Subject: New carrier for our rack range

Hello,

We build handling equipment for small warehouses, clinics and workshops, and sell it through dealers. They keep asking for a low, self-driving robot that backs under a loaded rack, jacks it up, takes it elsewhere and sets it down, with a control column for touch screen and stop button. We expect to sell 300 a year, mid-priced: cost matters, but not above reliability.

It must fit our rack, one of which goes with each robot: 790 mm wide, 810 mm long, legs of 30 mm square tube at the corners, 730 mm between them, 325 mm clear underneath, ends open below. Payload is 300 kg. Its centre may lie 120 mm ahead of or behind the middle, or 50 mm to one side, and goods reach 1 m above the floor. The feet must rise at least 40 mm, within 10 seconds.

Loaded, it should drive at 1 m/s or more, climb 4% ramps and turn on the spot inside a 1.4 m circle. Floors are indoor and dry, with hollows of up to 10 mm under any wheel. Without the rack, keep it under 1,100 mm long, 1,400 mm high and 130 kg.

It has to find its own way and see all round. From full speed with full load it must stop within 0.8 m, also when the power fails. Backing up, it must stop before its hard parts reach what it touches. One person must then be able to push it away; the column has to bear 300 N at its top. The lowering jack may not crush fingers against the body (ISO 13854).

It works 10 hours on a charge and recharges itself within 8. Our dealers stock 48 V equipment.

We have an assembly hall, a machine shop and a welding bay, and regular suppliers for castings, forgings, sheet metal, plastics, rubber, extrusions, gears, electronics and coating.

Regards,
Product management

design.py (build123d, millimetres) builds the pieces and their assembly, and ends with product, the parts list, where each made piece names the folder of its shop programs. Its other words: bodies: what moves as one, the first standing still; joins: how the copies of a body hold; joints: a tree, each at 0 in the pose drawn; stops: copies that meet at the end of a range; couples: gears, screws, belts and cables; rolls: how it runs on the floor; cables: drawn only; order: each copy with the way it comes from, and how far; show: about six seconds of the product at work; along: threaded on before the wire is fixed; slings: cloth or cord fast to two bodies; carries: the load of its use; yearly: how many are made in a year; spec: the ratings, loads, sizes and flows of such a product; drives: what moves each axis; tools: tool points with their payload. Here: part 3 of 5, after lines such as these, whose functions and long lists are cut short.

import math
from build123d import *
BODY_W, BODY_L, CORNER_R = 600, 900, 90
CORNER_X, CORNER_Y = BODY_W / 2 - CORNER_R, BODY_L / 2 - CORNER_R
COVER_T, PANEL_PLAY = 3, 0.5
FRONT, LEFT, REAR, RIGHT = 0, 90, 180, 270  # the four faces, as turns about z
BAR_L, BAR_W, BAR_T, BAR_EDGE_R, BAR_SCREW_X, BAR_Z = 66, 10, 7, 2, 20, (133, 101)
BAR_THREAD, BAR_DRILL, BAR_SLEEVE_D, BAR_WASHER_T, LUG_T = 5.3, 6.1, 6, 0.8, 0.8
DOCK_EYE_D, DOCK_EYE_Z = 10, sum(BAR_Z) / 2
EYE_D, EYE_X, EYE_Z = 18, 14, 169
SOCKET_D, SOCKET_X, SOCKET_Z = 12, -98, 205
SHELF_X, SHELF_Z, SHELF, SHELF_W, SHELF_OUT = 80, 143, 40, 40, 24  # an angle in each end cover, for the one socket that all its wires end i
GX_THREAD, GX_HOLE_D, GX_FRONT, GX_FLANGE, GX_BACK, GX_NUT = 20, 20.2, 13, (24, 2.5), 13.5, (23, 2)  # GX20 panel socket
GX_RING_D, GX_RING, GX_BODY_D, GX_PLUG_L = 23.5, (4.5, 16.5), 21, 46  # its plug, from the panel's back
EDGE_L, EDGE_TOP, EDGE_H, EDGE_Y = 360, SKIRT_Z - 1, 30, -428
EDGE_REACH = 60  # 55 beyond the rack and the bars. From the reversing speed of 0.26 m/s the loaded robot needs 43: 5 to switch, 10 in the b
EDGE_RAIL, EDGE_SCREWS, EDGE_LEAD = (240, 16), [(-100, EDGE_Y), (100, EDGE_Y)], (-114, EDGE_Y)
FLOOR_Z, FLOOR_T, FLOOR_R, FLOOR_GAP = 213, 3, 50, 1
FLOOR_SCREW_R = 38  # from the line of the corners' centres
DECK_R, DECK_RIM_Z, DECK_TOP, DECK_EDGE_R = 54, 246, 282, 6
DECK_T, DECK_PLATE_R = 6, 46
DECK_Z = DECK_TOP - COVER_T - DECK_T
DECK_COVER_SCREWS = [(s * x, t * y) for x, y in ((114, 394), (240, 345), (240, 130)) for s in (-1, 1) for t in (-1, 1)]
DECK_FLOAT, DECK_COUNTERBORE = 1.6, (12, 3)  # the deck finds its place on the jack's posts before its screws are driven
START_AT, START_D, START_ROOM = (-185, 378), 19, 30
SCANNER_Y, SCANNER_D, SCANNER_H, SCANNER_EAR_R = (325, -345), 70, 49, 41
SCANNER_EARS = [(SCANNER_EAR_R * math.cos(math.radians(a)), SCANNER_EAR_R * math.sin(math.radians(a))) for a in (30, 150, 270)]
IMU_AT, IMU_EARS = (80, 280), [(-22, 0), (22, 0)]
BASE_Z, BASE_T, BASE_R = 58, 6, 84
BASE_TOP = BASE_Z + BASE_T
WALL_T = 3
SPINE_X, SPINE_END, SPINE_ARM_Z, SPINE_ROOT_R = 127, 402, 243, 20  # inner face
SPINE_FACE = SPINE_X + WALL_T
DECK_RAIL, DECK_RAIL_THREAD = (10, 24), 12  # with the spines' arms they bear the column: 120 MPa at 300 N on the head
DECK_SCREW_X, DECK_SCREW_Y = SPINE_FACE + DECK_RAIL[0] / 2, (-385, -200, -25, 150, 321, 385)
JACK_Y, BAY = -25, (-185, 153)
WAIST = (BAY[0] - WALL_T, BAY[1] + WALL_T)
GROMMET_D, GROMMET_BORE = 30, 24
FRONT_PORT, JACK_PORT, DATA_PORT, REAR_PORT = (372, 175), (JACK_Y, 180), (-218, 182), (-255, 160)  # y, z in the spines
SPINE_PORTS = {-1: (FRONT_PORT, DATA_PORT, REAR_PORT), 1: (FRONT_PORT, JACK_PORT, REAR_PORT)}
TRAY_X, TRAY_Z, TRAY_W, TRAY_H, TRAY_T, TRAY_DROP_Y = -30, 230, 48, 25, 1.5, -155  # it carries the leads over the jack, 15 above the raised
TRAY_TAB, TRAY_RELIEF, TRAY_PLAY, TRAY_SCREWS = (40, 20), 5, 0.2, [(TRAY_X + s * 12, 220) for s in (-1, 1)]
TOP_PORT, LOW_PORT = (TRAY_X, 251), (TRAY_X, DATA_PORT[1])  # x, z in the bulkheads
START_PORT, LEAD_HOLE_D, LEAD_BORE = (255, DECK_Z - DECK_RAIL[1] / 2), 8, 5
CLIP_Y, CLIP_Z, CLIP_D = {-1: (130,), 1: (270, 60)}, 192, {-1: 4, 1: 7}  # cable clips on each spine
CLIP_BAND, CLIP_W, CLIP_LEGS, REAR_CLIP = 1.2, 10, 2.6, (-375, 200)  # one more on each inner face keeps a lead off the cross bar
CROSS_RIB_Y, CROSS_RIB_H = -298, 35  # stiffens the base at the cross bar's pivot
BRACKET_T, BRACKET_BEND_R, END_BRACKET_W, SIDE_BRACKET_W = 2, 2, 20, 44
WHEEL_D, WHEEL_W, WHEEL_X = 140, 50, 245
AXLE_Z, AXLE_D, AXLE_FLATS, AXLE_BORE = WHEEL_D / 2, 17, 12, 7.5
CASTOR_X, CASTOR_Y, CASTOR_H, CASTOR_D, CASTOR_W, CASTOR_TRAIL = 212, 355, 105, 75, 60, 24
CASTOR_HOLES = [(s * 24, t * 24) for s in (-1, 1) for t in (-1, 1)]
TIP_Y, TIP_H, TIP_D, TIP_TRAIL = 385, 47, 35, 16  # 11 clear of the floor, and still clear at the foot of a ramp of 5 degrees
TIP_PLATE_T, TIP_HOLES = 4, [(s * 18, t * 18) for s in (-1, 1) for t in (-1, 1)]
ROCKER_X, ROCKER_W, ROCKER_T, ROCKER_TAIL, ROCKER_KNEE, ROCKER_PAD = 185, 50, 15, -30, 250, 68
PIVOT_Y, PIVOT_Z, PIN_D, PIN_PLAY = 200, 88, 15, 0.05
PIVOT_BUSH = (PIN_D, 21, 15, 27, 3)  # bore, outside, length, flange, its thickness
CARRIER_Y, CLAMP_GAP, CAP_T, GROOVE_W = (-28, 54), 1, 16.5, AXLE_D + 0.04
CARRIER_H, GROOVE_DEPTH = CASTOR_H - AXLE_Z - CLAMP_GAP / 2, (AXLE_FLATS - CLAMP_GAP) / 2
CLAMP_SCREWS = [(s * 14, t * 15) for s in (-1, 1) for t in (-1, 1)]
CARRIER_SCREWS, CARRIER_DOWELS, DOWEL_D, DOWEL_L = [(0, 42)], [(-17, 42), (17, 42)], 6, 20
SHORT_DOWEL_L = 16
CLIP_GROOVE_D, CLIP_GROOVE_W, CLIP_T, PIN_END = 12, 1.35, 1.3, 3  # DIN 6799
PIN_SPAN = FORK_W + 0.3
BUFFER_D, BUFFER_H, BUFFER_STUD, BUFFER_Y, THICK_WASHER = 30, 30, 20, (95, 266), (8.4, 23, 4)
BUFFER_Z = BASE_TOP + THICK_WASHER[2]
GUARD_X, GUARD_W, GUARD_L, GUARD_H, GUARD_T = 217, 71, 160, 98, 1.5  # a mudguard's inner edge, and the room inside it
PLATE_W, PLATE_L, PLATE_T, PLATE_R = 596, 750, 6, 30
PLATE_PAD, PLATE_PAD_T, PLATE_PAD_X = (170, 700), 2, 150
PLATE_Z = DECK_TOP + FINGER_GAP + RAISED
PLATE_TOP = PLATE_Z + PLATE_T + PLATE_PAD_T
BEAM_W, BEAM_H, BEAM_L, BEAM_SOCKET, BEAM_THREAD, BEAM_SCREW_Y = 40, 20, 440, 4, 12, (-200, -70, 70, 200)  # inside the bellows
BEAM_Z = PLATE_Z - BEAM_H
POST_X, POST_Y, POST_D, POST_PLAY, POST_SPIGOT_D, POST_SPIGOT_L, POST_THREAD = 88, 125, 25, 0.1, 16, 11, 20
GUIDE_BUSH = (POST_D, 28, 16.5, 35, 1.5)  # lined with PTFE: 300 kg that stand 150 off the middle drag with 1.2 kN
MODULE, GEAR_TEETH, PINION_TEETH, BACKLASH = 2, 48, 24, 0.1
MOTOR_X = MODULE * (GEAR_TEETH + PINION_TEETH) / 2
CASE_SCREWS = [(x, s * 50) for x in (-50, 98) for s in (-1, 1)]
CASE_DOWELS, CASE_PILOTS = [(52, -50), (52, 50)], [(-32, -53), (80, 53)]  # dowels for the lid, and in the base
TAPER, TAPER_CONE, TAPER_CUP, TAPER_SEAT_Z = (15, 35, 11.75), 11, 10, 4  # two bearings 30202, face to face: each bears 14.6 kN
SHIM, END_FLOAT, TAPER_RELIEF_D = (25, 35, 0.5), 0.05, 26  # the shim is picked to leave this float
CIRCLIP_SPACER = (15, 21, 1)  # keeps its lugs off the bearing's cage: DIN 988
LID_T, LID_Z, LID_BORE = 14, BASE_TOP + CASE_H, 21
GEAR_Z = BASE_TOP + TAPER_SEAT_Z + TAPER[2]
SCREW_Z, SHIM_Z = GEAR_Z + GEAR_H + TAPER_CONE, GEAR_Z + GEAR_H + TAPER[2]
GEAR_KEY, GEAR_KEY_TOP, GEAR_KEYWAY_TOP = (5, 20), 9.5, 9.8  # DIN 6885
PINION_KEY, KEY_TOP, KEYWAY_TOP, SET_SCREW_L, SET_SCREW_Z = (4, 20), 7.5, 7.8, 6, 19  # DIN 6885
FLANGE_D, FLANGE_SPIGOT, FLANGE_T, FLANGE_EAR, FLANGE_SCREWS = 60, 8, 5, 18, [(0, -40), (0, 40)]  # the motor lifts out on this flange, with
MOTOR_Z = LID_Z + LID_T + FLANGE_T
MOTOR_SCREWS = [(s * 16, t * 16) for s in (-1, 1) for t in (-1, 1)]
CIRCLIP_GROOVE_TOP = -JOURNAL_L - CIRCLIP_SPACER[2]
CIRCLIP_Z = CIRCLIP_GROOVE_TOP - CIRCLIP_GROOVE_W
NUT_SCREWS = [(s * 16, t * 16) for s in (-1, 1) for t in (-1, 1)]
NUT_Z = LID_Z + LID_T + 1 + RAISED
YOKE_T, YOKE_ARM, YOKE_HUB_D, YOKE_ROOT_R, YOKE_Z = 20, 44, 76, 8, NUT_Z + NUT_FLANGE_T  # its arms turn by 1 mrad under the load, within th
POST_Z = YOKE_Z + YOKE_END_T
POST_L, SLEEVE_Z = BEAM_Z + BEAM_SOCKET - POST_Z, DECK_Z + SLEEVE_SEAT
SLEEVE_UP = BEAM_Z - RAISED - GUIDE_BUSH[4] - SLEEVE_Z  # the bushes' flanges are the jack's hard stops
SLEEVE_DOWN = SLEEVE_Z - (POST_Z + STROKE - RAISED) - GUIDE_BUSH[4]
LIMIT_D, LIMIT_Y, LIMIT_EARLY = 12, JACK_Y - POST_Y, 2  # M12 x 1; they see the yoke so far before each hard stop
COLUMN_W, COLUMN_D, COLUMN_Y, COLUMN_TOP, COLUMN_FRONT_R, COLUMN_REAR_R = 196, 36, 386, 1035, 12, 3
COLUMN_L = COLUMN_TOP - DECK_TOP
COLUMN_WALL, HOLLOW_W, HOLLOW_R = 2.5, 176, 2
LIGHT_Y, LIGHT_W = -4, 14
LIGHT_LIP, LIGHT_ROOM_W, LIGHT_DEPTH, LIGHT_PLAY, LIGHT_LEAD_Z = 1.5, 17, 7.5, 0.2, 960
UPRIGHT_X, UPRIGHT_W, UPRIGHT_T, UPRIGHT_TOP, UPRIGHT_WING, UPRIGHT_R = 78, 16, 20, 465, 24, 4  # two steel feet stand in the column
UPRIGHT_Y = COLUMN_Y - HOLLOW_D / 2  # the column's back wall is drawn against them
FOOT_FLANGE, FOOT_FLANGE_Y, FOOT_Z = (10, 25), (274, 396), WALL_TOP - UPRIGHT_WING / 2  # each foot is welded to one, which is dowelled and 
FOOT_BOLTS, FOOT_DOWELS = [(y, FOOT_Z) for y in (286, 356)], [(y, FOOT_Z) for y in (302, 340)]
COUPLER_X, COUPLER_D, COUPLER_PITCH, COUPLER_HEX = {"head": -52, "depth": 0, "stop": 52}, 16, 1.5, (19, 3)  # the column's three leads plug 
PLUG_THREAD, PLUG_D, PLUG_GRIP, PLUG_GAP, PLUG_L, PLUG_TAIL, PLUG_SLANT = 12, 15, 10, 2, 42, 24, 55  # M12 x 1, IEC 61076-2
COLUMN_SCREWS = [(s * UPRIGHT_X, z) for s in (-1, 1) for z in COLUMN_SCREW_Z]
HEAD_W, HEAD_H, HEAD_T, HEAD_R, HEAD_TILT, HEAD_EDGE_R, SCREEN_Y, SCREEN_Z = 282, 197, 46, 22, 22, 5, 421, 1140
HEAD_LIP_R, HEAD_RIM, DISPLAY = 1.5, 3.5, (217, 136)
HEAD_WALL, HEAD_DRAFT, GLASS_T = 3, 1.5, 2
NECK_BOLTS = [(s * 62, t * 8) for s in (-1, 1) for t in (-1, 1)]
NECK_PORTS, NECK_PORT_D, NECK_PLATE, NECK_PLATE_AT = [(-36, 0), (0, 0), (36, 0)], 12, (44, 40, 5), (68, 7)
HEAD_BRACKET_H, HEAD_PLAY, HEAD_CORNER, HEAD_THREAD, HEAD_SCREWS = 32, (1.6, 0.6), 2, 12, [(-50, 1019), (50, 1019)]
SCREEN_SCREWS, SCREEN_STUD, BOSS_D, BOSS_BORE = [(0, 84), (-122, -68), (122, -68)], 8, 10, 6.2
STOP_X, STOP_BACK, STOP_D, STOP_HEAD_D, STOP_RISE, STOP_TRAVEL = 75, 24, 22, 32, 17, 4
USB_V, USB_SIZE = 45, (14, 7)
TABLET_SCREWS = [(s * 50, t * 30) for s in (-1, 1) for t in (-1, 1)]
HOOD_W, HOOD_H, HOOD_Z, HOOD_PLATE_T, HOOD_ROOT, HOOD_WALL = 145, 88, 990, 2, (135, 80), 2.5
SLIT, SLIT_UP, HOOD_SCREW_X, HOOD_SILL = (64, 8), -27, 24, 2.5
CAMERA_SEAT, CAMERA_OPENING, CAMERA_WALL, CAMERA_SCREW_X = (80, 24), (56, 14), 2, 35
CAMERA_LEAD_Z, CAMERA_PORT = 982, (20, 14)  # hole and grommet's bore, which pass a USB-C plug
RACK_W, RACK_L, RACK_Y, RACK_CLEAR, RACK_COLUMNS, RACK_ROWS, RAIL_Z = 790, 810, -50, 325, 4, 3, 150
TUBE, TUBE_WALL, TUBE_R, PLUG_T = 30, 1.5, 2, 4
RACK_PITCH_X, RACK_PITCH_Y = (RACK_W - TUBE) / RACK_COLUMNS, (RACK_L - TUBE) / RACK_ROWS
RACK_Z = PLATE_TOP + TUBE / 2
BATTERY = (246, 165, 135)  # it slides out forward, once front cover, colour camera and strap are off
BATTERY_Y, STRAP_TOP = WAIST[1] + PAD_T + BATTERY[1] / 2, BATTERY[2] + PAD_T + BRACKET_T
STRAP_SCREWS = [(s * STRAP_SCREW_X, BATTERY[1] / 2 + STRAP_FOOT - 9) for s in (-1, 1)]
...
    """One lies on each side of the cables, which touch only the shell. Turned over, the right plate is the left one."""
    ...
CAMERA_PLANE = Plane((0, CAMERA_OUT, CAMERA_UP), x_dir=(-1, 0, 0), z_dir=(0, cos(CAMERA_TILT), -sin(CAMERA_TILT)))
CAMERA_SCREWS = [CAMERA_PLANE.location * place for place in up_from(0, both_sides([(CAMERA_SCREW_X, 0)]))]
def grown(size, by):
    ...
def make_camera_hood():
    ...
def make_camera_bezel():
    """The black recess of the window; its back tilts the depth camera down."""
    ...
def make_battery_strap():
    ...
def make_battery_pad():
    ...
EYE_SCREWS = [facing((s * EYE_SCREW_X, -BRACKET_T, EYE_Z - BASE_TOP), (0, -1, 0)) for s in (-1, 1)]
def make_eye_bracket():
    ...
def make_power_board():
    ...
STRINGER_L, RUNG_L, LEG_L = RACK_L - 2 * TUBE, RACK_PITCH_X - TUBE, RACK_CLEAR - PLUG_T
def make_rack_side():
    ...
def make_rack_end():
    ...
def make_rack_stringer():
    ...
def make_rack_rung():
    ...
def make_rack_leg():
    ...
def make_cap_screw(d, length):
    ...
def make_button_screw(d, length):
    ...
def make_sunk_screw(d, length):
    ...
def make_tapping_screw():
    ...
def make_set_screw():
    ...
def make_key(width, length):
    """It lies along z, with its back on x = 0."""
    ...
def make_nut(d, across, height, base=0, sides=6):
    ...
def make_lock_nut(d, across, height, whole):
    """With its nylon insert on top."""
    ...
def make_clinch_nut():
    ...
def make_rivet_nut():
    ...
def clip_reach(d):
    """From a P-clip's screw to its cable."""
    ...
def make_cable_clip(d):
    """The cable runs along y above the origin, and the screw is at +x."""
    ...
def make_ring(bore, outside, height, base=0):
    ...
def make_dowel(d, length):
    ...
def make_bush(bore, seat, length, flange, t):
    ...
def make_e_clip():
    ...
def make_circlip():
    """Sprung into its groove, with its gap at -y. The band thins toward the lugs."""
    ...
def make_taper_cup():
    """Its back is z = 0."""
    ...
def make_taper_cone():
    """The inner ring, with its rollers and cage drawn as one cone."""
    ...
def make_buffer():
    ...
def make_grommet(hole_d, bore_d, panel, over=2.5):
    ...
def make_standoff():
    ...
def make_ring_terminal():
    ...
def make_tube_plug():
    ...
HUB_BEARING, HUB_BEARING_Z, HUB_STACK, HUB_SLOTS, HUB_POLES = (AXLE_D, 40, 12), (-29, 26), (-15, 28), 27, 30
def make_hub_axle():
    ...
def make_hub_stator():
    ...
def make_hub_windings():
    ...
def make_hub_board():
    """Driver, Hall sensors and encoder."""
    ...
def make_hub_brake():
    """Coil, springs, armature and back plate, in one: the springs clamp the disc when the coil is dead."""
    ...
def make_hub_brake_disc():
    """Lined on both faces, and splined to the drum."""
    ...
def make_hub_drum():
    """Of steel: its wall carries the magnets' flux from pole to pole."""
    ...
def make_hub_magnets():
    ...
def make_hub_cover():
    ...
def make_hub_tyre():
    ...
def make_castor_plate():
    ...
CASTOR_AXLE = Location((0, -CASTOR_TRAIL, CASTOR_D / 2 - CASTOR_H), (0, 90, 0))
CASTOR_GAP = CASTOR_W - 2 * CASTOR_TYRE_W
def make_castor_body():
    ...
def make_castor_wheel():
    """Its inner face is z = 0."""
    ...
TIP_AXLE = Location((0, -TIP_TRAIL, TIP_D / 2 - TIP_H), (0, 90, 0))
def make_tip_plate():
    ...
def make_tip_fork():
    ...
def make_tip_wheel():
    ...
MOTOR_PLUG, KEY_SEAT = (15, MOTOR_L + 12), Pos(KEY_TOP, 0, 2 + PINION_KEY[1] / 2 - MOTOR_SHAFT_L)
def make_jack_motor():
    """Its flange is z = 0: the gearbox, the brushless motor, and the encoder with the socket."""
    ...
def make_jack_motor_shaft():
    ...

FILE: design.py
def housed_unit(size, flange, ears, sockets, socket=(9, 9), fins=0):
    """A box on a flange with screw holes, and its sockets on top."""
    with BuildPart() as unit:
        Box(*size, align=UP)
        fillet(unit.edges().filter_by(Axis.Z), 3)
        Box(*flange, EAR_T, align=UP)
        if fins:
            with Locations((0, 0, size[2])), GridLocations(size[0] / (fins + 1), 0, fins, 1):
                Box(4, 0.6 * size[1], 6, align=DOWN, mode=Mode.SUBTRACT)
        if sockets:
            with Locations(*down_from(size[2], sockets)):
                Box(*socket, SOCKET_H, align=UP)
        drill(down_from(EAR_T, ears), CLEAR[4], EAR_T)
    return unit.part


def make_computer():
    box = housed_unit(COMPUTER, (COMPUTER[0] - 20, COMPUTER[1] + 24), COMPUTER_EARS, COMPUTER_PORTS.values(), (11, 11), 11)
    with BuildPart() as computer:
        add(box)
        with Locations(*down_from(COMPUTER[2], [(-44, -62), (-26, -62)])):  # Wi-Fi and 4G aerials
            Cylinder(4, 70, align=UP)
    return computer.part


DRIVER_PLUGS = {"motor": (DRIVER[0] / 2 + SOCKET_H, JACK_PORT[1] - DRIVER_AT[1], 22), "supply": (-DRIVER[0] / 2 - SOCKET_H, -22, 20)}


def make_jack_driver():
    box = housed_unit(DRIVER, (DRIVER[0] - 30, DRIVER[1] + 24), DRIVER_EARS, [], fins=9)
    with BuildPart() as driver:
        add(box)
        with Locations(*[(math.copysign(DRIVER[0] / 2, x), y, z) for x, y, z in DRIVER_PLUGS.values()]):
            Box(2 * SOCKET_H, 20, 10)
    return driver.part


SHUNT_PLUG = (SHUNT[0] / 2 + SOCKET_H, -20, 22)


def make_shunt_regulator():
    box = housed_unit(SHUNT, (SHUNT[0] + 24, SHUNT[1] - 40), SHUNT_EARS, [], fins=7)
    with BuildPart() as regulator:
        add(box)
        with Locations((SHUNT[0] / 2, *SHUNT_PLUG[1:])):
            Box(2 * SOCKET_H, 12, 10)
    return regulator.part


CONVERTER_PLUGS = {"in": (CONVERTER[0] / 2 + SOCKET_H, 6, 24), "out": (CONVERTER[0] / 2 + SOCKET_H, -14, 24)}


def make_converter():
    box = housed_unit(CONVERTER, (CONVERTER[0] + 24, CONVERTER[1] - 6), CONVERTER_EARS, [], fins=7)
    with BuildPart() as converter:
        add(box)
        with Locations(*[(CONVERTER[0] / 2, y, z) for _, y, z in CONVERTER_PLUGS.values()]):
            Box(2 * SOCKET_H, 12, 10)
    return converter.part


def make_fuse_block():
    return housed_unit((52, 36, FUSE_H - SOCKET_H), (20, 62), FUSE_EARS, FUSE_STUDS.values())


def make_bus_block():
    box = housed_unit((84, 28, BUS_H - SOCKET_H), (20, 56), BUS_EARS, BUS_STUDS.values())
    with BuildPart() as block:
        add(box)
        with Locations((*BUS_FUSE_AT, BUS_H - SOCKET_H)), GridLocations(BLADE_PITCH, 0, 2, 1):  # the sprung contacts that grip the fuse's blades
            Box(*BLADE[:2], BLADE[2] + 0.5, align=DOWN, mode=Mode.SUBTRACT)
    return block.part


def make_blade_fuse():
    with BuildPart() as fuse:
        Box(10.9, 3.6, 8.8, align=UP)
        fillet(fuse.edges().filter_by(Axis.Z), 0.8)
        with GridLocations(BLADE_PITCH, 0, 2, 1):
            Box(*BLADE, align=DOWN)
    return fuse.part


def make_contactor():
    with BuildPart() as contactor:
        Cylinder(20, CONTACTOR_H - SOCKET_H, align=UP)
        with BuildSketch():
            SlotCenterPoint((0, 0), CONTACTOR_EARS[1], 14)
        extrude(amount=EAR_T)
        with Locations(*CONTACTOR_STUDS.values()):
            Cylinder(3.5, CONTACTOR_H, align=UP)
        drill(down_from(EAR_T, CONTACTOR_EARS), CLEAR[4], EAR_T)
    return contactor.part


def make_reserve_battery():
    return housed_unit((26, 56, RESERVE_H - SOCKET_H), (20, 82), RESERVE_EARS, [RESERVE_PLUG])


SWITCH_STUDS = {"in": (0, 8), "out": (0, -8)}


def make_main_switch():
    return housed_unit((46, 40, SWITCH_H - SOCKET_H), (72, 20), SWITCH_EARS, SWITCH_STUDS.values(), (14, 11))


def make_main_switch_knob():
    with BuildPart() as knob:
        Cylinder(13, 6, align=DOWN)
        Box(24, 6, 16, align=DOWN)
    return knob.part


BATTERY_PLUG = (78, BATTERY[1] / 2, BATTERY[2] - 22)


def make_battery():
    with BuildPart() as pack:
        Box(*BATTERY, align=UP)
        fillet(pack.edges().filter_by(Axis.Z), 8)
        with Locations(BATTERY_PLUG):
            Box(22, 4, 14)
    return pack.part


def make_scanner():
    """It hangs from z = 0; the window that the beam leaves by is the lower half."""
    r = SCANNER_D / 2
    housing = turned([(0, 0), (r, 0), (r, -26), (r - 4, -28), (r - 6, 2 - SCANNER_H), (r - 8, -SCANNER_H), (0, -SCANNER_H)])
    with BuildPart() as scanner:
        add(housing)
        with BuildSketch():
            for x, y in SCANNER_EARS:
                SlotCenterPoint((0, 0), (x, y), 12)
        extrude(amount=-EAR_T)
        with Locations((-r, -8, -18)):
            Box(10, 10, 8)
        drill(down_from(0, SCANNER_EARS), CLEAR[4], EAR_T)
    return scanner.part


def make_inertial_unit():
    return housed_unit((32, 28, 22), (56, 14), IMU_EARS, [])


EYE_BOX = (60, 18, 22)


def make_colour_camera():
    """Its back is y = 0."""
    with BuildPart() as camera:
        Box(*EYE_BOX, align=(Align.CENTER, Align.MIN, Align.CENTER))
        eyes = [facing((s * EYE_X, CORNER_Y + skirt_r(EYE_Z) + 0.5 - EYE_BRACKET_Y, 0), (0, 1, 0)) for s in (-1, 1)]
        with Locations(*eyes):
            Cylinder(EYE_D / 2, 10, align=DOWN)
        drill(eyes, EYE_D / 2, 1)
        drill([facing((s * EYE_SCREW_X, 0, 0), (0, -1, 0)) for s in (-1, 1)], 3, 8)
    return camera.part


PANEL_UNIT_L = 14


def make_dock_sensor():
    r = DOCK_EYE_D / 2
    return turned([(0, -PANEL_UNIT_L), (r, -PANEL_UNIT_L), (r, 0), (r + 1.5, 0), (r + 1, 1), (0, 1.5)])


def make_charging_socket():
    r = SOCKET_D / 2
    return turned([(0, -PANEL_UNIT_L), (r, -PANEL_UNIT_L), (r, 0), (r + 1.5, 0), (r + 1.5, 2), (3, 2), (3, -8), (1, -8), (1, 0), (0, 0)])


def make_cover_socket():
    """Its flange lies on z = 0 and its plug comes from +z; shell, insert and pins are drawn in one."""
    r, (flange_d, flange_t) = GX_THREAD / 2, GX_FLANGE
    return turned([(0, -GX_BACK), (r - 3, -GX_BACK), (r - 3, -8.5), (r, -8.5), (r, -flange_t), (flange_d / 2, -flange_t), (flange_d / 2, 0), (r, 0), (r, GX_FRONT), (r - 1.5, GX_FRONT), (r - 1.5, 1), (0, 1)])

def make_cover_plug():
    """In its socket's place, with its ring screwed home; ring, body and cable clamp are drawn in one."""
    r, ring, body, (mouth, back) = GX_THREAD / 2, GX_RING_D / 2, GX_BODY_D / 2, GX_RING
    return turned([(0, 1), (r - 1.65, 1), (r - 1.65, GX_FRONT), (r, GX_FRONT), (r, mouth + 1), (ring, mouth + 1), (ring, back), (body, back), (body, GX_PLUG_L - 11), (7, GX_PLUG_L - 8), (7, GX_PLUG_L), (0, GX_PLUG_L)])


def make_contact_edge():
    """A hollow rubber switching profile, drawn in one with its rail; z = 0 is the base plate's underside, y = 0 the line of its screws."""
    nose, top = -BODY_L / 2 - EDGE_REACH - EDGE_Y, EDGE_TOP - BASE_Z
    with BuildPart() as edge:
        with BuildSketch(Plane.YZ) as profile:
            with Locations((nose, top)):
                Rectangle(EDGE_RAIL[1] / 2 - nose, EDGE_H, align=(Align.MIN, Align.MAX))
            fillet(profile.vertices().group_by(Axis.X)[0], EDGE_H / 2 - 2)
        extrude(amount=EDGE_L / 2, both=True)
        Box(*EDGE_RAIL, -top, align=DOWN)
        drill(down_from(0, [(x, 0) for x, _ in EDGE_SCREWS]), 5, 10)
    return edge.part


def make_coupler():
    """A panel feed-through with a flat on its thread. It comes from below, and a lock nut holds it; the deck's top is z = 0."""
    section, reach = coupler_section(), PLUG_GAP + PLUG_GRIP
    with BuildPart() as coupler:
        with BuildSketch(Plane.XY.offset(-DECK_T)):
            RegularPolygon(COUPLER_HEX[0] / 2, 6, major_radius=False)
        extrude(amount=COUPLER_HEX[1])
        extrude(section, COUPLER_HEX[1], both=True)
        Cylinder(PLUG_THREAD / 2, COUPLER_HEX[1] + reach, align=UP)
        Cylinder(PLUG_THREAD / 2, DECK_T + reach, align=DOWN)
    return coupler.part


def make_straight_plug():
    """The mouth of its ring nut is z = 0."""
    r, bore = PLUG_D / 2, PLUG_THREAD / 2
    return turned([(bore, 0), (r, 0), (r, 13), (r - 1, 14), (r - 1, PLUG_L - 12), (4, PLUG_L), (0, PLUG_L), (0, PLUG_GRIP), (bore, PLUG_GRIP)])


PLUG_OUTLET = (0, PLUG_TAIL, PLUG_GRIP + PLUG_D / 2)


def make_angled_plug():
    """The mouth of its ring nut is z = 0, and its lead leaves along +y."""
    with BuildPart() as plug:
        Cylinder(PLUG_D / 2, PLUG_GRIP + PLUG_D, align=UP)
        with Locations(facing(PLUG_OUTLET, (0, 1, 0))):
            Cylinder(PLUG_D / 2 - 2, PLUG_TAIL, align=DOWN)
        drill(up_from(0, [(0, 0)]), PLUG_THREAD, PLUG_GRIP)
    return plug.part


LIMIT_OUT = 20


def make_limit_switch():
    """An inductive switch with its lock nut, which seats on z = 0."""
    with BuildPart() as switch:
        Cylinder(LIMIT_D / 2, SPINE_FACE - POST_X - YOKE_ARM / 2 - 2, align=DOWN)
        Cylinder(LIMIT_D / 2, LIMIT_OUT, align=UP)
        with BuildSketch():
            RegularPolygon(8.5, 6, major_radius=False)
        extrude(amount=4)
    return switch.part


def make_panel_nut(d, across, panel):
    return make_nut(d, across, 3, -panel - 3, 12 if d == STOP_D else 6)


START_L, STOP_L = 20, 36


def make_start_button():
    r = START_D / 2
    return turned([(0, -START_L), (r - 1, -START_L), (r - 1, -12), (r, -12), (r, 0), (r + 1.5, 0), (r + 1.5, 1.2), (r + 0.7, 2), (7.4, 2), (7.4, 1), (7.2, 1), (7.2, 2.3), (0, 2.3)])


def make_stop_body():
    r = STOP_D / 2
    return turned([(0, -12), (r, -12), (r, 0), (r + 3, 0), (r + 3, 4), (r + 2, 5), (8.1, 5), (8.1, -4 - STOP_TRAVEL), (0, -4 - STOP_TRAVEL)])


def make_stop_head():
    with BuildPart() as head:
        with Locations((0, 0, STOP_RISE)):
            Cylinder(STOP_HEAD_D / 2, STOP_RISE - 5 - STOP_TRAVEL, align=DOWN)
            fillet(head.edges().group_by(Axis.Z)[-1], 5)
            Cylinder(8, STOP_RISE + 3.5, align=DOWN)
    return head.part


def make_stop_contacts():
    with BuildPart() as contacts:
        with Locations((0, 0, -12)):
            Box(30, 22, STOP_L - 12, align=DOWN)
    return contacts.part


def make_usb_socket():
    """Its rim lies on the shell, and the barbs of two arms catch behind the wall."""
    size, catch = grown(USB_SIZE, -0.1), -HEAD_WALL - 0.15
    with BuildPart() as socket:
        with BuildSketch(Plane.XY.offset(0.15)):
            SlotOverall(*grown(USB_SIZE, 1))
        extrude(amount=0.8)
        with BuildSketch(Plane.XY.offset(-PANEL_UNIT_L)):
            SlotOverall(*size)
        extrude(amount=PANEL_UNIT_L + 0.15)
        with BuildSketch(Plane.XY.offset(1)):
            SlotOverall(8.4, 2.6)
        extrude(amount=-8, mode=Mode.SUBTRACT)
        with Locations(*[(0, s * (size[1] / 2 - 0.8), catch + 0.5) for s in (-1, 1)]):
            Box(6, 1.6, 9.5, align=DOWN, mode=Mode.SUBTRACT)
        with BuildSketch(Plane.YZ):
            y = size[1] / 2
            Polygon((y - 0.8, catch), (y - 0.8, catch - 9), (y, catch - 9), (y, catch - 3), (y + 0.6, catch), align=None)
            mirror(about=Plane.YZ)
        extrude(amount=2.5, both=True)
    return socket.part


PANEL_BACK, TABLET = GLASS_T + 6, (112, 72, 9)


def make_touch_screen():
    """The glass is z = 0; behind it lie the panel, its studs and the computer's standoffs."""
    studs, standoffs = (up_from(-depth, spots) for depth, spots in ((GLASS_T + SCREEN_STUD, SCREEN_SCREWS), (PANEL_BACK + 3, TABLET_SCREWS)))
    with BuildPart() as screen:
        with BuildSketch():
            RectangleRounded(HEAD_W - 2 * HEAD_RIM, HEAD_H - 2 * HEAD_RIM, HEAD_R - HEAD_RIM)
        extrude(amount=-GLASS_T)
        Box(*grown(DISPLAY, 6), PANEL_BACK, align=DOWN)
        Box(*DISPLAY, 1, align=DOWN, mode=Mode.SUBTRACT)
        with Locations(*studs, *standoffs):
            Cylinder(4, SCREEN_STUD, align=DOWN)
        drill(studs + standoffs, 3, SCREEN_STUD - 1)
    return screen.part


def make_display():
    with BuildPart() as display:
        Box(*DISPLAY, 1, align=DOWN)
    return display.part


def make_head_computer():
    with BuildPart() as computer:
        Box(*TABLET[:2], BOARD_T, align=DOWN)
        Box(TABLET[0] - 26, TABLET[1], TABLET[2], align=DOWN)
        drill(down_from(0, TABLET_SCREWS), CLEAR[3], BOARD_T)
    return computer.part


DEPTH_CAMERA = (60, 18, 11)


def make_depth_camera():
    with BuildPart() as camera:
        Box(*DEPTH_CAMERA, align=DOWN)
        Box(2 * CAMERA_SCREW_X + 8, 9, 1.5, align=DOWN)
        drill(down_from(0, [(-18, 0), (-4, 0), (18, 0)]), 7, 1)
        drill(down_from(0, both_sides([(CAMERA_SCREW_X, 0)])), 2.4, 1.5)
    return camera.part


def make_light_strip():
    with BuildPart() as strip:
        Box(1.5, 10, COLUMN_L - 20, align=(Align.MIN, Align.CENTER, Align.MIN))
    return strip.part


# Where things stand

SIDES = {"left": -1, "right": 1}
CASTORS = {f"{end} {side} castor": (s * CASTOR_X, t * CASTOR_Y) for end, t in (("front", 1), ("rear", -1)) for side, s in SIDES.items()}
HUBS = [facing((s * WHEEL_X, 0, AXLE_Z), (s, 0, 0), (0, s, 0)) for s in SIDES.values()]
ROCKERS = [Pos(s * ROCKER_X, 0, CASTOR_H) for s in SIDES.values()]
CASTOR_SEATS = down_from(CASTOR_H, CASTORS.values())
TIP = Pos(0, TIP_Y, BASE_Z)
JACK, MOTOR = Pos(0, JACK_Y, 0), Pos(MOTOR_X, JACK_Y, 0)
PINION = MOTOR * Pos(0, 0, GEAR_Z) * Rot(0, 0, 180 / PINION_TEETH)  # a gap faces the gear's tooth
MOTOR_SHAFT = PINION * Pos(0, 0, MOTOR_Z - GEAR_Z)
TAPERS = [JACK * Pos(0, 0, BASE_TOP + TAPER_SEAT_Z), JACK * Pos(0, 0, SHIM_Z) * Rot(180, 0, 0)]
CROSS_BAR, TRAY = Pos(0, -CASTOR_Y, CASTOR_H), Pos(TRAY_X, sum(BAY) / 2, TRAY_Z)
COLUMN_PLUG_Z = DECK_Z + DECK_T + COUPLER_HEX[1] + PLUG_GAP
HARNESS_PLUGS = {lead: place * Pos(0, 0, DECK_Z - PLUG_GAP) * Rot(180, 0, 0) for lead, place in zip(COUPLER_X, COUPLERS)}
COLUMN, HEAD = Pos(0, COLUMN_Y, DECK_TOP), Pos(0, COLUMN_Y, COLUMN_TOP)
SCREEN = HEAD * FACE
STOP, RELEASE, USB = SCREEN * STOP_SEAT, SCREEN * RELEASE_SEAT, SCREEN * USB_SEAT
HOOD = Pos(0, COLUMN_Y + COLUMN_D / 2, HOOD_Z)
DRIVER_SEAT, SHUNT_SEAT = (facing((SPINE_FACE, *at), (1, 0, 0), (0, 1, 0)) for at in (DRIVER_AT, SHUNT_AT))
CONVERTER_SEAT = facing((-SPINE_FACE, *CONVERTER_AT), (-1, 0, 0), (0, 1, 0))
UNIT_SEATS = ((DRIVER_SEAT, DRIVER_EARS), (SHUNT_SEAT, SHUNT_EARS), (CONVERTER_SEAT, CONVERTER_EARS))
SHELVES = {face: on_cover(face, SHELF_X, SHELF_Z, COVER_T) * Rot(180, 0, 0) for face in (FRONT, REAR)}
COVER_SOCKETS = {face: shelf * SHELF_HOLE * Pos(0, 0, -COVER_T) for face, shelf in SHELVES.items()}
SCANNERS = [Pos(0, SCANNER_Y[0], DECK_Z), Pos(0, SCANNER_Y[1], DECK_Z) * Rot(0, 0, 180)]
BARS = [(face, z) for face in (FRONT, REAR) for z in BAR_Z]
RACK = Pos(0, RACK_Y, RACK_Z)
RACK_X, RACK_END_Y = (RACK_W - TUBE) / 2, (RACK_L - TUBE) / 2
RACK_CORNERS = [(s * RACK_X, RACK_Y + t * RACK_END_Y) for s in (-1, 1) for t in (-1, 1)]
SKIN_SCREWS = {FRONT: [place for place, d in end_cover_holes(True) if d == CLEAR[4]]}
SKIN_SCREWS[REAR] = [Rot(0, 0, REAR) * place for place in SKIN_SCREWS[FRONT]]
SKIN_SCREWS |= {face: [on_face(face, 0) * place for place, _ in side_cover_holes()] for face in (LEFT, RIGHT)}
COVER_SCREWS = [place for places in SKIN_SCREWS.values() for place in places]
GROMMETS = [facing((s * (SPINE_X + WALL_T / 2), y, z), (s, 0, 0)) for s, ports in SPINE_PORTS.items() for y, z in ports]
GROMMETS += [facing((x, y + t * WALL_T / 2, z), (0, t, 0)) for y, t, (x, z) in ((BAY[1], 1, TOP_PORT), (BAY[0], -1, TOP_PORT), (BAY[0], -1, LOW_PORT))]
SPINE_NUTS = {s: [Pos(s * SPINE_X, 0, 0) * place for place in far_side(spine_nuts(s), WALL_T)] for s in SIDES.values()}
BRACKET_NUTS = [[bracket * place for place in far_side(bracket_holes(tab), BRACKET_T)] for tab, brackets in ((False, END_BRACKETS), (True, SIDE_BRACKETS)) for bracket in brackets]
CLIPS = {s: [*(facing((s * SPINE_FACE, y, CLIP_Z), (s, 0, 0), (0, 0, -1)) for y in CLIP_Y[s]), facing((s * SPINE_X, *REAR_CLIP), (-s, 0, 0), (0, 0, 1))] for s in SIDES.values()}
BAR_BACKS = [on_cover(face, s * BAR_SCREW_X, z, COVER_T) * Rot(180, 0, 0) for face, z in BARS for s in (-1, 1)]
BAR_LUGS = [place * Pos(0, 0, BAR_WASHER_T) for place in BAR_BACKS[1::2]]
BATTERY_SEAT, PLATE_FACE = Pos(0, BATTERY_Y, BASE_TOP), PLATE_Z + PLATE_T


def copies_of(piece, places):
    return [place * piece for place in places]


def on_rockers(places):
    return [rocker * place for rocker in ROCKERS for place in places]


def on_pivots(places):
    return [pivot * place for pivot in PIVOTS for place in places]


def through_the_arms(x, spots):
    return [facing((s * x, y, z), (s, 0, 0)) for s in SIDES.values() for y, z in spots]


if __name__ == "__main__":
    assembly = Compound(children=[
        Pos(0, 0, BASE_Z) * make_base_plate(),  # Base plate-1
        Pos(-SPINE_X, 0, 0) * make_left_spine(),  # Left spine-1
        Pos(SPINE_X, 0, 0) * make_right_spine(),  # Right spine-1
        *copies_of(make_bulkhead(), [Pos(0, y, BASE_TOP) * Rot(90, 0, 0) for y in (WAIST[1], WAIST[0] + WALL_T)]),  # Bulkhead
        *copies_of(make_outrigger(), [Pos(s * SPINE_FACE, BAY[1] + (1 + s) * WALL_T / 2, BASE_TOP) * Rot(0, 0, 90 - 90 * s) * Rot(90, 0, 0) for s in (-1, 1)]),  # Outrigger
        Pos(0, CROSS_RIB_Y, BASE_TOP) * Rot(90, 0, 0) * make_cross_rib(),  # Cross rib-1
        *copies_of(make_deck_rail(), down_from(DECK_Z, both_sides([(DECK_SCREW_X, 0)]))),  # Deck rail
        *copies_of(make_column_foot(), [Pos(0, UPRIGHT_Y + UPRIGHT_T / 2, 0) * Rot(0, 0, turn) * Rot(90, 0, 0) for turn in (180, 0)]),  # Column foot
        *copies_of(make_foot_flange(), down_from(FOOT_Z, both_sides([(SPINE_X - FOOT_FLANGE[0] / 2, 0)]))),  # Foot flange
        *copies_of(make_dowel(DOWEL_D, DOWEL_L), through_the_arms(SPINE_X - FOOT_FLANGE[0], FOOT_DOWELS)),  # Foot dowel
        *copies_of(make_cap_screw(8, 25), through_the_arms(SPINE_FACE + DECK_RAIL[0], FOOT_BOLTS)),  # Foot screw
        TRAY * make_cable_tray(),  # Cable tray-1
        *copies_of(make_clinch_nut(), [TRAY * place for place in far_side(TRAY_NUTS, TRAY_T)]),  # Tray nut
        *copies_of(make_button_screw(4, 8), [TRAY * place * Pos(0, 0, TRAY_PLAY + WALL_T) for place in TRAY_NUTS]),  # Tray screw
        TRAY * Pos(*TRAY_DROP, TRAY_T / 2) * make_grommet(GROMMET_D, GROMMET_BORE, TRAY_T),  # Tray grommet-1
        *copies_of(make_grommet(GROMMET_D, GROMMET_BORE, WALL_T), GROMMETS),  # Grommet
        facing((-SPINE_X - (WALL_T + DECK_RAIL[0]) / 2, *START_PORT), (1, 0, 0)) * make_grommet(LEAD_HOLE_D, LEAD_BORE, WALL_T + DECK_RAIL[0]),  # Spine grommet-1
        *copies_of(make_clinch_nut(), SPINE_NUTS[-1] + SPINE_NUTS[1]),  # Spine nut
        *copies_of(make_cable_clip(CLIP_D[-1]), [clip * Pos(-clip_reach(CLIP_D[-1]), 0, 0) for clip in CLIPS[-1]]),  # Small cable clip
        *copies_of(make_cable_clip(CLIP_D[1]), [clip * Pos(-clip_reach(CLIP_D[1]), 0, 0) for clip in CLIPS[1]]),  # Cable clip
        *copies_of(make_button_screw(4, 8), [clip * Pos(0, 0, CLIP_LEGS) for clip in CLIPS[-1] + CLIPS[1]]),  # Clip screw
        *copies_of(make_ring(*THICK_WASHER), down_from(BASE_TOP, BUFFERS)),  # Buffer washer
        *copies_of(make_buffer(), down_from(BUFFER_Z, BUFFERS)),  # Buffer
        *copies_of(make_lock_nut(8, 13, 6.8, 9.2), up_from(BASE_Z, BUFFERS)),  # Buffer nut
        *copies_of(make_rocker_beam(), [rocker * Pos(0, 0, ROCKER_T / 2) * Rot(0, turn, 0) for rocker, turn in zip(ROCKERS, (180, 0))]),  # Rocker beam
        *copies_of(make_wheel_carrier(), ROCKERS),  # Wheel carrier
        CROSS_BAR * Pos(0, 0, ROCKER_T / 2) * make_cross_bar(),  # Cross bar-1
        *copies_of(make_pivot_block(), on_pivots([Pos(0, 0, CASTOR_H)])),  # Pivot block
        *copies_of(make_dowel(DOWEL_D, DOWEL_L), on_rockers(down_from(-DOWEL_L / 2, ROCKER_DOWELS)) + [CROSS_BAR * place for place in down_from(-DOWEL_L / 2, CROSS_BAR_DOWELS)]),  # Carrier dowel
        *copies_of(make_cap_screw(8, 30), on_rockers(down_from(ROCKER_T, ROCKER_SCREWS)) + [CROSS_BAR * place for place in down_from(ROCKER_T, CROSS_BAR_SCREWS)]),  # Carrier screw
        *copies_of(make_axle_cap(), on_rockers([Pos(0, 0, -CARRIER_H - CLAMP_GAP)])),  # Axle cap
        *copies_of(make_cap_screw(6, 65), on_rockers(up_from(-CARRIER_H - CLAMP_GAP - CAP_T, CLAMP_SCREWS))),  # Clamp screw
        *copies_of(make_bush(*PIVOT_BUSH), on_pivots([facing((s * ROCKER_W / 2, 0, PIVOT_Z), (s, 0, 0)) for s in (-1, 1)])),  # Pivot bush
        *copies_of(make_pivot_fork(), on_pivots([Pos(0, 0, BASE_TOP)])),  # Pivot fork
        *copies_of(make_pivot_pin(), on_pivots([facing((0, 0, PIVOT_Z), (1, 0, 0))])),  # Pivot pin
        *copies_of(make_e_clip(), on_pivots([facing((s * (PIN_SPAN + CLIP_GROOVE_W - CLIP_T) / 2, 0, PIVOT_Z), (s, 0, 0), (0, 0, -1)) for s in (-1, 1)])),  # Pivot clip
        *copies_of(make_cap_screw(8, 20), up_from(BASE_Z, FORK_BOLTS)),  # Fork screw
        *copies_of(make_dowel(DOWEL_D, SHORT_DOWEL_L), down_from(BASE_Z, BASE_DOWELS)),  # Base dowel
        *copies_of(make_hub_axle(), HUBS),  # Hub motor axle
        *copies_of(make_hub_stator(), HUBS),  # Hub motor stator
        *copies_of(make_hub_windings(), HUBS),  # Hub motor windings
        *copies_of(make_hub_board(), HUBS),  # Hub motor driver
        *copies_of(make_hub_brake(), HUBS),  # Hub motor brake
        *copies_of(make_hub_brake_disc(), HUBS),  # Hub motor brake disc
        *copies_of(make_ring(AXLE_D, 25, HUB_BEARING[2]), [hub * Pos(0, 0, z) for hub in HUBS for z in HUB_BEARING_Z]),  # Hub bearing inner ring
        *copies_of(make_ring(25.1, *HUB_BEARING[1:]), [hub * Pos(0, 0, z) for hub in HUBS for z in HUB_BEARING_Z]),  # Hub bearing outer ring
        *copies_of(make_hub_drum(), HUBS),  # Hub motor drum
        *copies_of(make_hub_magnets(), HUBS),  # Hub motor magnets
        *copies_of(make_hub_cover(), HUBS),  # Hub motor cover
        *copies_of(make_hub_tyre(), HUBS),  # Hub motor tyre
        *copies_of(make_castor_plate(), CASTOR_SEATS),  # Castor plate
        *copies_of(make_castor_body(), CASTOR_SEATS),  # Castor body
        *copies_of(make_castor_wheel(), [seat * CASTOR_AXLE * Rot(turn, 0, 0) * Pos(0, 0, CASTOR_GAP / 2) for seat in CASTOR_SEATS for turn in (180, 0)]),  # Castor wheel
        *copies_of(make_cap_screw(6, 25), [seat * place for seat in CASTOR_SEATS for place in down_from(ROCKER_T, CASTOR_HOLES)]),  # Castor screw
        TIP * make_tip_plate(),  # Small castor plate-1
        TIP * make_tip_fork(),  # Small castor fork-1
        TIP * TIP_AXLE * make_tip_wheel(),  # Small castor wheel-1
        *copies_of(make_button_screw(5, 10), up_from(BASE_Z - TIP_PLATE_T, around((0, TIP_Y), TIP_HOLES))),  # Small castor screw
        JACK * Pos(0, 0, BASE_TOP) * make_gear_case(),  # Gear case-1
        *copies_of(make_dowel(DOWEL_D, SHORT_DOWEL_L), down_from(LID_Z - SHORT_DOWEL_L / 2, around((0, JACK_Y), CASE_DOWELS))),  # Case dowel
        JACK * Pos(0, 0, SCREW_Z) * make_jack_screw(),  # Jack screw-1
        JACK * Pos(0, 0, GEAR_Z) * make_screw_gear(),  # Screw gear-1
        JACK * Pos(0, 0, SCREW_Z) * GEAR_KEY_SEAT * make_key(*GEAR_KEY),  # Gear key-1
        *copies_of(make_taper_cone(), TAPERS),  # Screw bearing inner ring
        *copies_of(make_taper_cup(), TAPERS),  # Screw bearing outer ring
        JACK * Pos(0, 0, SHIM_Z) * make_ring(*SHIM),  # Bearing shim-1
        JACK * Pos(0, 0, SCREW_Z + CIRCLIP_GROOVE_TOP) * make_ring(*CIRCLIP_SPACER),  # Circlip spacer-1
        JACK * Pos(0, 0, SCREW_Z + CIRCLIP_Z) * make_circlip(),  # Jack circlip-1
        JACK * Pos(0, 0, LID_Z) * make_gear_lid(),  # Gear lid-1
        *copies_of(make_cap_screw(6, 65), down_from(LID_Z + LID_T, around((0, JACK_Y), CASE_SCREWS))),  # Case screw
        MOTOR * Pos(0, 0, LID_Z + LID_T) * make_motor_flange(),  # Motor flange-1
        *copies_of(make_cap_screw(6, 16), down_from(MOTOR_Z, around((MOTOR_X, JACK_Y), FLANGE_SCREWS))),  # Flange screw
        MOTOR * Pos(0, 0, MOTOR_Z) * make_jack_motor(),  # Jack motor-1
        MOTOR_SHAFT * make_jack_motor_shaft(),  # Jack motor shaft-1
        MOTOR_SHAFT * KEY_SEAT * make_key(*PINION_KEY),  # Pinion key-1
        *copies_of(make_cap_screw(5, 16), up_from(LID_Z + LID_T - FLANGE_SPIGOT + COUNTERBORE[5][1], around((MOTOR_X, JACK_Y), MOTOR_SCREWS))),  # Motor screw
        PINION * make_pinion(),  # Pinion-1
        PINION * facing((KEY_TOP + SET_SCREW_L, 0, SET_SCREW_Z), (1, 0, 0)) * make_set_screw(),  # Set screw-1
        JACK * Pos(0, 0, NUT_Z) * make_jack_nut(),  # Jack nut-1
        JACK * Pos(0, 0, YOKE_Z) * make_yoke(),  # Yoke-1
        *copies_of(make_cap_screw(5, 30), down_from(YOKE_Z + YOKE_T, around((0, JACK_Y), NUT_SCREWS))),  # Nut screw
        *copies_of(make_guide_post(), down_from(POST_Z, GUIDES)),  # Guide post
        *copies_of(make_ring(*THICK_WASHER), down_from(YOKE_Z - THICK_WASHER[2], GUIDES)),  # Post washer
        *copies_of(make_cap_screw(8, 20), up_from(YOKE_Z - THICK_WASHER[2], GUIDES) + down_from(BEAM_Z + BEAM_H - COUNTERBORE[8][1], GUIDES)),  # Post screw
        *copies_of(make_guide_sleeve(), down_from(SLEEVE_Z, GUIDES)),  # Guide sleeve
        *copies_of(make_bush(*GUIDE_BUSH), down_from(SLEEVE_Z + SLEEVE_UP, GUIDES) + up_from(SLEEVE_Z - SLEEVE_DOWN, GUIDES)),  # Guide bush
        *copies_of(make_button_screw(5, 16), down_from(DECK_Z + DECK_T, GUIDE_SCREWS)),  # Sleeve screw
        *copies_of(make_lift_beam(), down_from(BEAM_Z, both_sides([(POST_X, JACK_Y)]))),  # Lift beam
        JACK * Pos(0, 0, PLATE_Z) * make_lift_plate(),  # Lift plate-1
        *copies_of(make_plate_pad(), [JACK * Rot(0, 0, turn) * Pos(PLATE_PAD_X, 0, PLATE_FACE) for turn in (180, 0)]),  # Plate pad
        *copies_of(make_sunk_screw(5, 16), down_from(PLATE_FACE, around((0, JACK_Y), PLATE_SCREWS))),  # Plate screw
        JACK * Pos(0, 0, DECK_TOP) * make_bellows(),  # Bellows-1
        *copies_of(make_limit_switch(), [Pos(-SPINE_X, 0, 0) * seat for seat in LIMIT_SEATS]),  # Limit switch
        BATTERY_SEAT * make_battery(),  # Battery-1

        *copies_of(make_battery_pad(), [BATTERY_SEAT * place for place in (*up_from(STRAP_TOP - BRACKET_T, [(0, 0)]), Pos(0, WAIST[1] - BATTERY_Y, BATTERY[2] / 2) * Rot(-90, 0, 0))]),  # Battery pad
        BATTERY_SEAT * make_battery_strap(),  # Battery strap-1
        *copies_of(make_button_screw(5, 8), [BATTERY_SEAT * place for place in down_from(BRACKET_T, STRAP_SCREWS)]),  # Strap screw
        Pos(*SWITCH_AT, BASE_TOP) * make_main_switch(),  # Main switch-1
        Pos(*SWITCH_AT, BASE_TOP) * make_main_switch_knob(),  # Main switch knob-1
        Pos(*FUSE_AT, BASE_TOP) * make_fuse_block(),  # Fuse block-1
        Pos(*BUS_AT, BASE_TOP) * make_bus_block(),  # Motor bus block-1
        Pos(*BUS_AT, BASE_TOP + BUS_H - SOCKET_H) * Pos(*BUS_FUSE_AT) * make_blade_fuse(),  # Precharge fuse-1
        *copies_of(make_contactor(), down_from(BASE_TOP, CONTACTOR_AT)),  # Contactor
        Pos(*RESERVE_AT, BASE_TOP) * make_reserve_battery(),  # Reserve battery-1
        Pos(*COMPUTER_AT, BASE_TOP) * make_computer(),  # Chassis computer-1
        *copies_of(make_button_screw(4, 8), down_from(BASE_TOP + EAR_T, UNIT_SCREWS)),  # Unit screw
        DRIVER_SEAT * make_jack_driver(),  # Jack driver-1
        SHUNT_SEAT * make_shunt_regulator(),  # Shunt regulator-1
        CONVERTER_SEAT * make_converter(),  # Converter-1
        *copies_of(make_button_screw(4, 8), [seat * place for seat, ears in UNIT_SEATS for place in down_from(EAR_T, ears)]),  # Driver screw
        *copies_of(make_mudguard(), [Rot(0, 0, turn) * Pos(0, 0, BASE_TOP) for turn in (180, 0)]),  # Mudguard
        *copies_of(make_button_screw(4, 8), down_from(BASE_TOP + GUARD_T, GUARD_SCREWS)),  # Mudguard screw
        *copies_of(make_standoff(), down_from(BASE_TOP, BASE_THREADS[3])),  # Standoff
        Pos(0, BOARD_Y, BASE_TOP + STANDOFF_H) * make_power_board(),  # Power board-1
        *copies_of(make_button_screw(3, 6), down_from(BOARD_TOP, BASE_THREADS[3])),  # Board screw
        Pos(0, EYE_BRACKET_Y, BASE_TOP) * make_eye_bracket(),  # Camera bracket-1
        Pos(0, EYE_BRACKET_Y, EYE_Z) * make_colour_camera(),  # Colour camera-1
        *copies_of(make_button_screw(3, 8), [Pos(0, EYE_BRACKET_Y, BASE_TOP) * place for place in EYE_SCREWS]),  # Colour camera screw
        *copies_of(make_button_screw(4, 8), down_from(BASE_TOP + BRACKET_T, EYE_BRACKET_SCREWS)),  # Camera bracket screw
        Pos(0, EDGE_Y, BASE_Z) * make_contact_edge(),  # Contact edge-1
        *copies_of(make_button_screw(5, 12), down_from(BASE_TOP, EDGE_SCREWS)),  # Edge screw
        *copies_of(make_end_bracket(), END_BRACKETS),  # End bracket
        *copies_of(make_side_bracket(), SIDE_BRACKETS),  # Side bracket
        *copies_of(make_clinch_nut(), [place for places in BRACKET_NUTS for place in places]),  # Bracket nut
        *copies_of(make_button_screw(4, 10), up_from(BASE_Z, BRACKET_FEET)),  # Bracket screw
        Pos(0, 0, FLOOR_Z) * make_front_slot_floor(),  # Front slot floor-1
        Pos(0, 0, FLOOR_Z) * make_rear_slot_floor(),  # Rear slot floor-1
        *copies_of(make_button_screw(4, 8), [place * Pos(0, FLOOR_SCREW_R, FLOOR_Z + FLOOR_T) for place in SIDE_BRACKETS]),  # Floor screw
        Rot(0, 0, FRONT) * make_front_cover(),  # Front cover-1
        Rot(0, 0, REAR) * make_rear_cover(),  # Rear cover-1
        *copies_of(make_side_cover(), [on_face(LEFT, 0), on_face(RIGHT, 0)]),  # Side cover
        *copies_of(make_button_screw(4, 8), COVER_SCREWS),  # Cover screw
        *copies_of(make_charging_bar(), [on_cover(face, 0, z) for face, z in BARS]),  # Charging bar
        *copies_of(make_ring(3.2, BAR_SLEEVE_D, COVER_T, -COVER_T), BAR_BACKS),  # Bar sleeve
        *copies_of(make_ring(3.2, 9, BAR_WASHER_T), BAR_BACKS),  # Bar washer
        *copies_of(make_ring_terminal(), BAR_LUGS),  # Ring terminal
        *copies_of(make_button_screw(3, 8), [place * Pos(0, 0, BAR_WASHER_T + k % 2 * LUG_T) for k, place in enumerate(BAR_BACKS)]),  # Bar screw
        *copies_of(make_dock_sensor(), [on_cover(face, 0, DOCK_EYE_Z) for face in (FRONT, REAR)]),  # Dock sensor
        *copies_of(make_panel_nut(DOCK_EYE_D, 13, COVER_T), [on_cover(face, 0, DOCK_EYE_Z) for face in (FRONT, REAR)]),  # Dock sensor nut
        on_cover(REAR, SOCKET_X, SOCKET_Z) * make_charging_socket(),  # Charging socket-1
        on_cover(REAR, SOCKET_X, SOCKET_Z) * make_panel_nut(SOCKET_D, 15, COVER_T),  # Charging socket nut-1
        *copies_of(make_socket_shelf(), SHELVES.values()),  # Socket shelf
        *copies_of(make_cover_socket(), COVER_SOCKETS.values()),  # Cover socket
        *copies_of(make_nut(GX_THREAD, *GX_NUT, COVER_T), COVER_SOCKETS.values()),  # Cover socket nut
        *copies_of(make_cover_plug(), COVER_SOCKETS.values()),  # Cover plug
        Pos(0, 0, DECK_Z) * make_deck_plate(),  # Deck plate-1
        *copies_of(make_button_screw(5, 12), down_from(DECK_Z + DECK_T - DECK_COUNTERBORE[1], DECK_SCREWS)),  # Deck screw
        *copies_of(make_coupler(), [place * Pos(0, 0, DECK_Z + DECK_T) for place in COUPLERS]),  # Deck coupler
        *copies_of(make_nut(COUPLER_D, *COUPLER_HEX), [place * Pos(0, 0, DECK_Z + DECK_T) for place in COUPLERS]),  # Deck coupler nut
        *copies_of(make_straight_plug(), [place * Pos(0, 0, COLUMN_PLUG_Z) for place in COUPLERS]),  # Column plug
        *copies_of(make_angled_plug(), HARNESS_PLUGS.values()),  # Harness plug
        *copies_of(make_scanner(), SCANNERS),  # Laser scanner
        Pos(*IMU_AT, DECK_Z) * Rot(180, 0, 0) * make_inertial_unit(),  # Inertial unit-1
        *copies_of(make_button_screw(4, 8), up_from(DECK_Z - EAR_T, SCANNER_SCREWS + around(IMU_AT, IMU_EARS))),  # Sensor screw
        Pos(0, 0, DECK_RIM_Z) * make_deck_cover(),  # Deck cover-1
        *copies_of(make_sunk_screw(4, 8), down_from(DECK_TOP, DECK_COVER_SCREWS)),  # Deck cover screw
        Pos(*START_AT, DECK_TOP) * make_start_button(),  # Start button-1
        Pos(*START_AT, DECK_TOP) * make_panel_nut(START_D, 22, COVER_T),  # Start button nut-1
        COLUMN * make_column(),  # Column-1
        COLUMN * on_column(1, 0, CAMERA_LEAD_Z) * Pos(0, 0, -COLUMN_WALL / 2) * make_grommet(*CAMERA_PORT, COLUMN_WALL, 1.5),  # Column grommet-1
        *copies_of(make_button_screw(6, 12), [COLUMN * on_column(-1, x, z) for x, z in COLUMN_SCREWS]),  # Column screw
        *copies_of(make_light_strip(), [COLUMN * Pos(s * (COLUMN_W / 2 - LIGHT_DEPTH), LIGHT_Y, 10) * Rot(0, 0, 90 - 90 * s) for s in (-1, 1)]),  # Light strip
        *copies_of(make_diffuser(), [COLUMN * Pos(s * COLUMN_W / 2, LIGHT_Y, 0) * Rot(0, 0, 90 - 90 * s) for s in (-1, 1)]),  # Diffuser
        SCREEN * make_head_shell(),  # Head shell-1
        HEAD * make_head_bracket(),  # Head bracket-1
        *copies_of(make_neck_plate(), [HEAD * Pos(0, 0, HEAD_WALL + NECK_PLATE[2] / 2) * Rot(0, turn, 0) for turn in (180, 0)]),  # Neck plate
        *copies_of(make_cap_screw(5, 40), [HEAD * place for place in up_from(-HEAD_BRACKET_H, NECK_BOLTS)]),  # Neck screw
        *copies_of(make_button_screw(5, 12), [COLUMN * on_column(1, x, z) for x, z in HEAD_SCREWS]),  # Head screw
        SCREEN * make_touch_screen(),  # Touch screen-1
        SCREEN * make_display(),  # Display-1
        *copies_of(make_cap_screw(3, 8), [SCREEN * place for place in up_from(-GLASS_T - SCREEN_STUD - HEAD_WALL, SCREEN_SCREWS)]),  # Screen screw
        SCREEN * Pos(0, 0, -PANEL_BACK - 3) * make_head_computer(),  # Head computer-1
        *copies_of(make_button_screw(3, 6), [SCREEN * place for place in up_from(-PANEL_BACK - 3 - BOARD_T, TABLET_SCREWS)]),  # Head computer screw
        USB * make_usb_socket(),  # USB socket-1
        STOP * make_stop_body(),  # Stop button body-1
        STOP * make_stop_head(),  # Stop button head-1
        STOP * make_panel_nut(STOP_D, 27, HEAD_WALL),  # Stop button nut-1
        STOP * make_stop_contacts(),  # Stop button contacts-1
        RELEASE * make_start_button(),  # Release button-1
        RELEASE * make_panel_nut(START_D, 22, HEAD_WALL),  # Release button nut-1
        HOOD * make_camera_hood(),  # Camera hood-1
        HOOD * make_camera_bezel(),  # Camera bezel-1
        HOOD * CAMERA_PLANE.location * make_depth_camera(),  # Depth camera-1
        *copies_of(make_tapping_screw(), [HOOD * place * Pos(0, 0, 1.5) for place in CAMERA_SCREWS]),  # Depth camera screw
        *copies_of(make_rivet_nut(), [COLUMN * place for place in HOOD_SCREWS]),  # Hood nut
        *copies_of(make_cap_screw(4, 12), [COLUMN * place * Pos(0, 0, HOOD_SILL) for place in HOOD_SCREWS]),  # Hood screw
        *copies_of(make_rack_side(), [RACK * Pos(s * RACK_X, 0, 0) * Rot(0, 0, -90 * s) for s in (-1, 1)]),  # Rack side
        *copies_of(make_rack_end(), [RACK * Pos(0, t * RACK_END_Y, 0) * Rot(0, 0, 90 - 90 * t) for t in (-1, 1)]),  # Rack end
        *copies_of(make_rack_stringer(), [Pos(x, RACK_Y, z) * Rot(0, 0, 90) for x, z in (*((k * RACK_PITCH_X, RACK_Z) for k in (-1, 0, 1)), (-RACK_X, RAIL_Z), (RACK_X, RAIL_Z))]),  # Rack stringer
        *copies_of(make_rack_rung(), [RACK * Pos((k + 0.5) * RACK_PITCH_X - RACK_X, t * RACK_PITCH_Y / 2, 0) for t in (-1, 1) for k in range(RACK_COLUMNS)]),  # Rack rung
        *copies_of(make_rack_leg(), [place * Rot(0, 90, 0) for place in down_from(PLATE_TOP - LEG_L / 2, RACK_CORNERS)]),  # Rack leg
        *copies_of(make_tube_plug(), down_from(PLATE_TOP - LEG_L, RACK_CORNERS)),  # Rack foot
    ])


def named(name, first, last=None):
    """The names of a piece's copies: 1 to first, or first to last."""
    return [f"{name}-{k}" for k in (range(first, last + 1) if last else range(1, first + 1))]


def share(k, **counts):
    """The k-th share of copies that come in equal sets, one for each side or castor."""
    return [copy for name, n in counts.items() for copy in named(name.replace("_", " "), k * n + 1, k * n + n)]


def point(place, *local):
    return [round(v, 3) for v in (place * Pos(*(local or (0, 0, 0)))).position]


def way(place, *local):
    return [round(a - b, 5) for a, b in zip((place * Pos(*(local or (0, 0, 1)))).position, place.position)]


def made(folder, material, finish):
    return {"folder": folder, "material": material, "finish": finish}


def bought(name, material, finish, grams, *threads):
    return {"bought": name, "material": material, "finish": finish, "grams": grams} | ({"threads": [t for group in threads for t in group]} if threads else {})


def threads(places, d, depth, male=False, pitch=None):
    return [{"male": male, "d": d, "pitch": pitch or PITCH[d], "from": point(place), "to": point(place, 0, 0, -depth)} for place in places]


STEEL, STRONG_STEEL, ALUMINIUM = "mild steel S235", "structural steel S355", "aluminium 6061-T6"
HUB = "hub servo motor 140 mm, 48 V 5.5 A, 8.5 N m, magnets N42SH, with driver, encoder, CAN and spring-applied brake 15 N m, 12 V 8 W, which falls in 30 ms when switched on the DC side"
CASTOR = "heavy twin-wheel swivel castor 75, plate 64 x 64, four threads M6 on 48 x 48, 150 kg"
SMALL_CASTOR = "swivel castor 35, plate 48 x 48, holes 36 x 36, 40 kg"
GEAR_MOTOR = "brushless motor 48 V 200 W 3000 rpm with encoder and planetary gearbox 10:1"
TAPER_BEARING = "taper roller bearing 30202, 15 x 35 x 11.75"
STOP_BUTTON = "emergency stop button 22 mm, 32 mm head, twist release, 2 NC"
START_BUTTON = "panel push button 19 mm, momentary, flush, short body, screw terminals, 5 A"
RELEASE_BUTTON = "panel push button 19 mm, momentary, flush, short body, 1 NO and 1 NC, 5 A"
DOCK_SENSOR = "infrared docking sensor M10 x 1, panel type, 3.3 V"
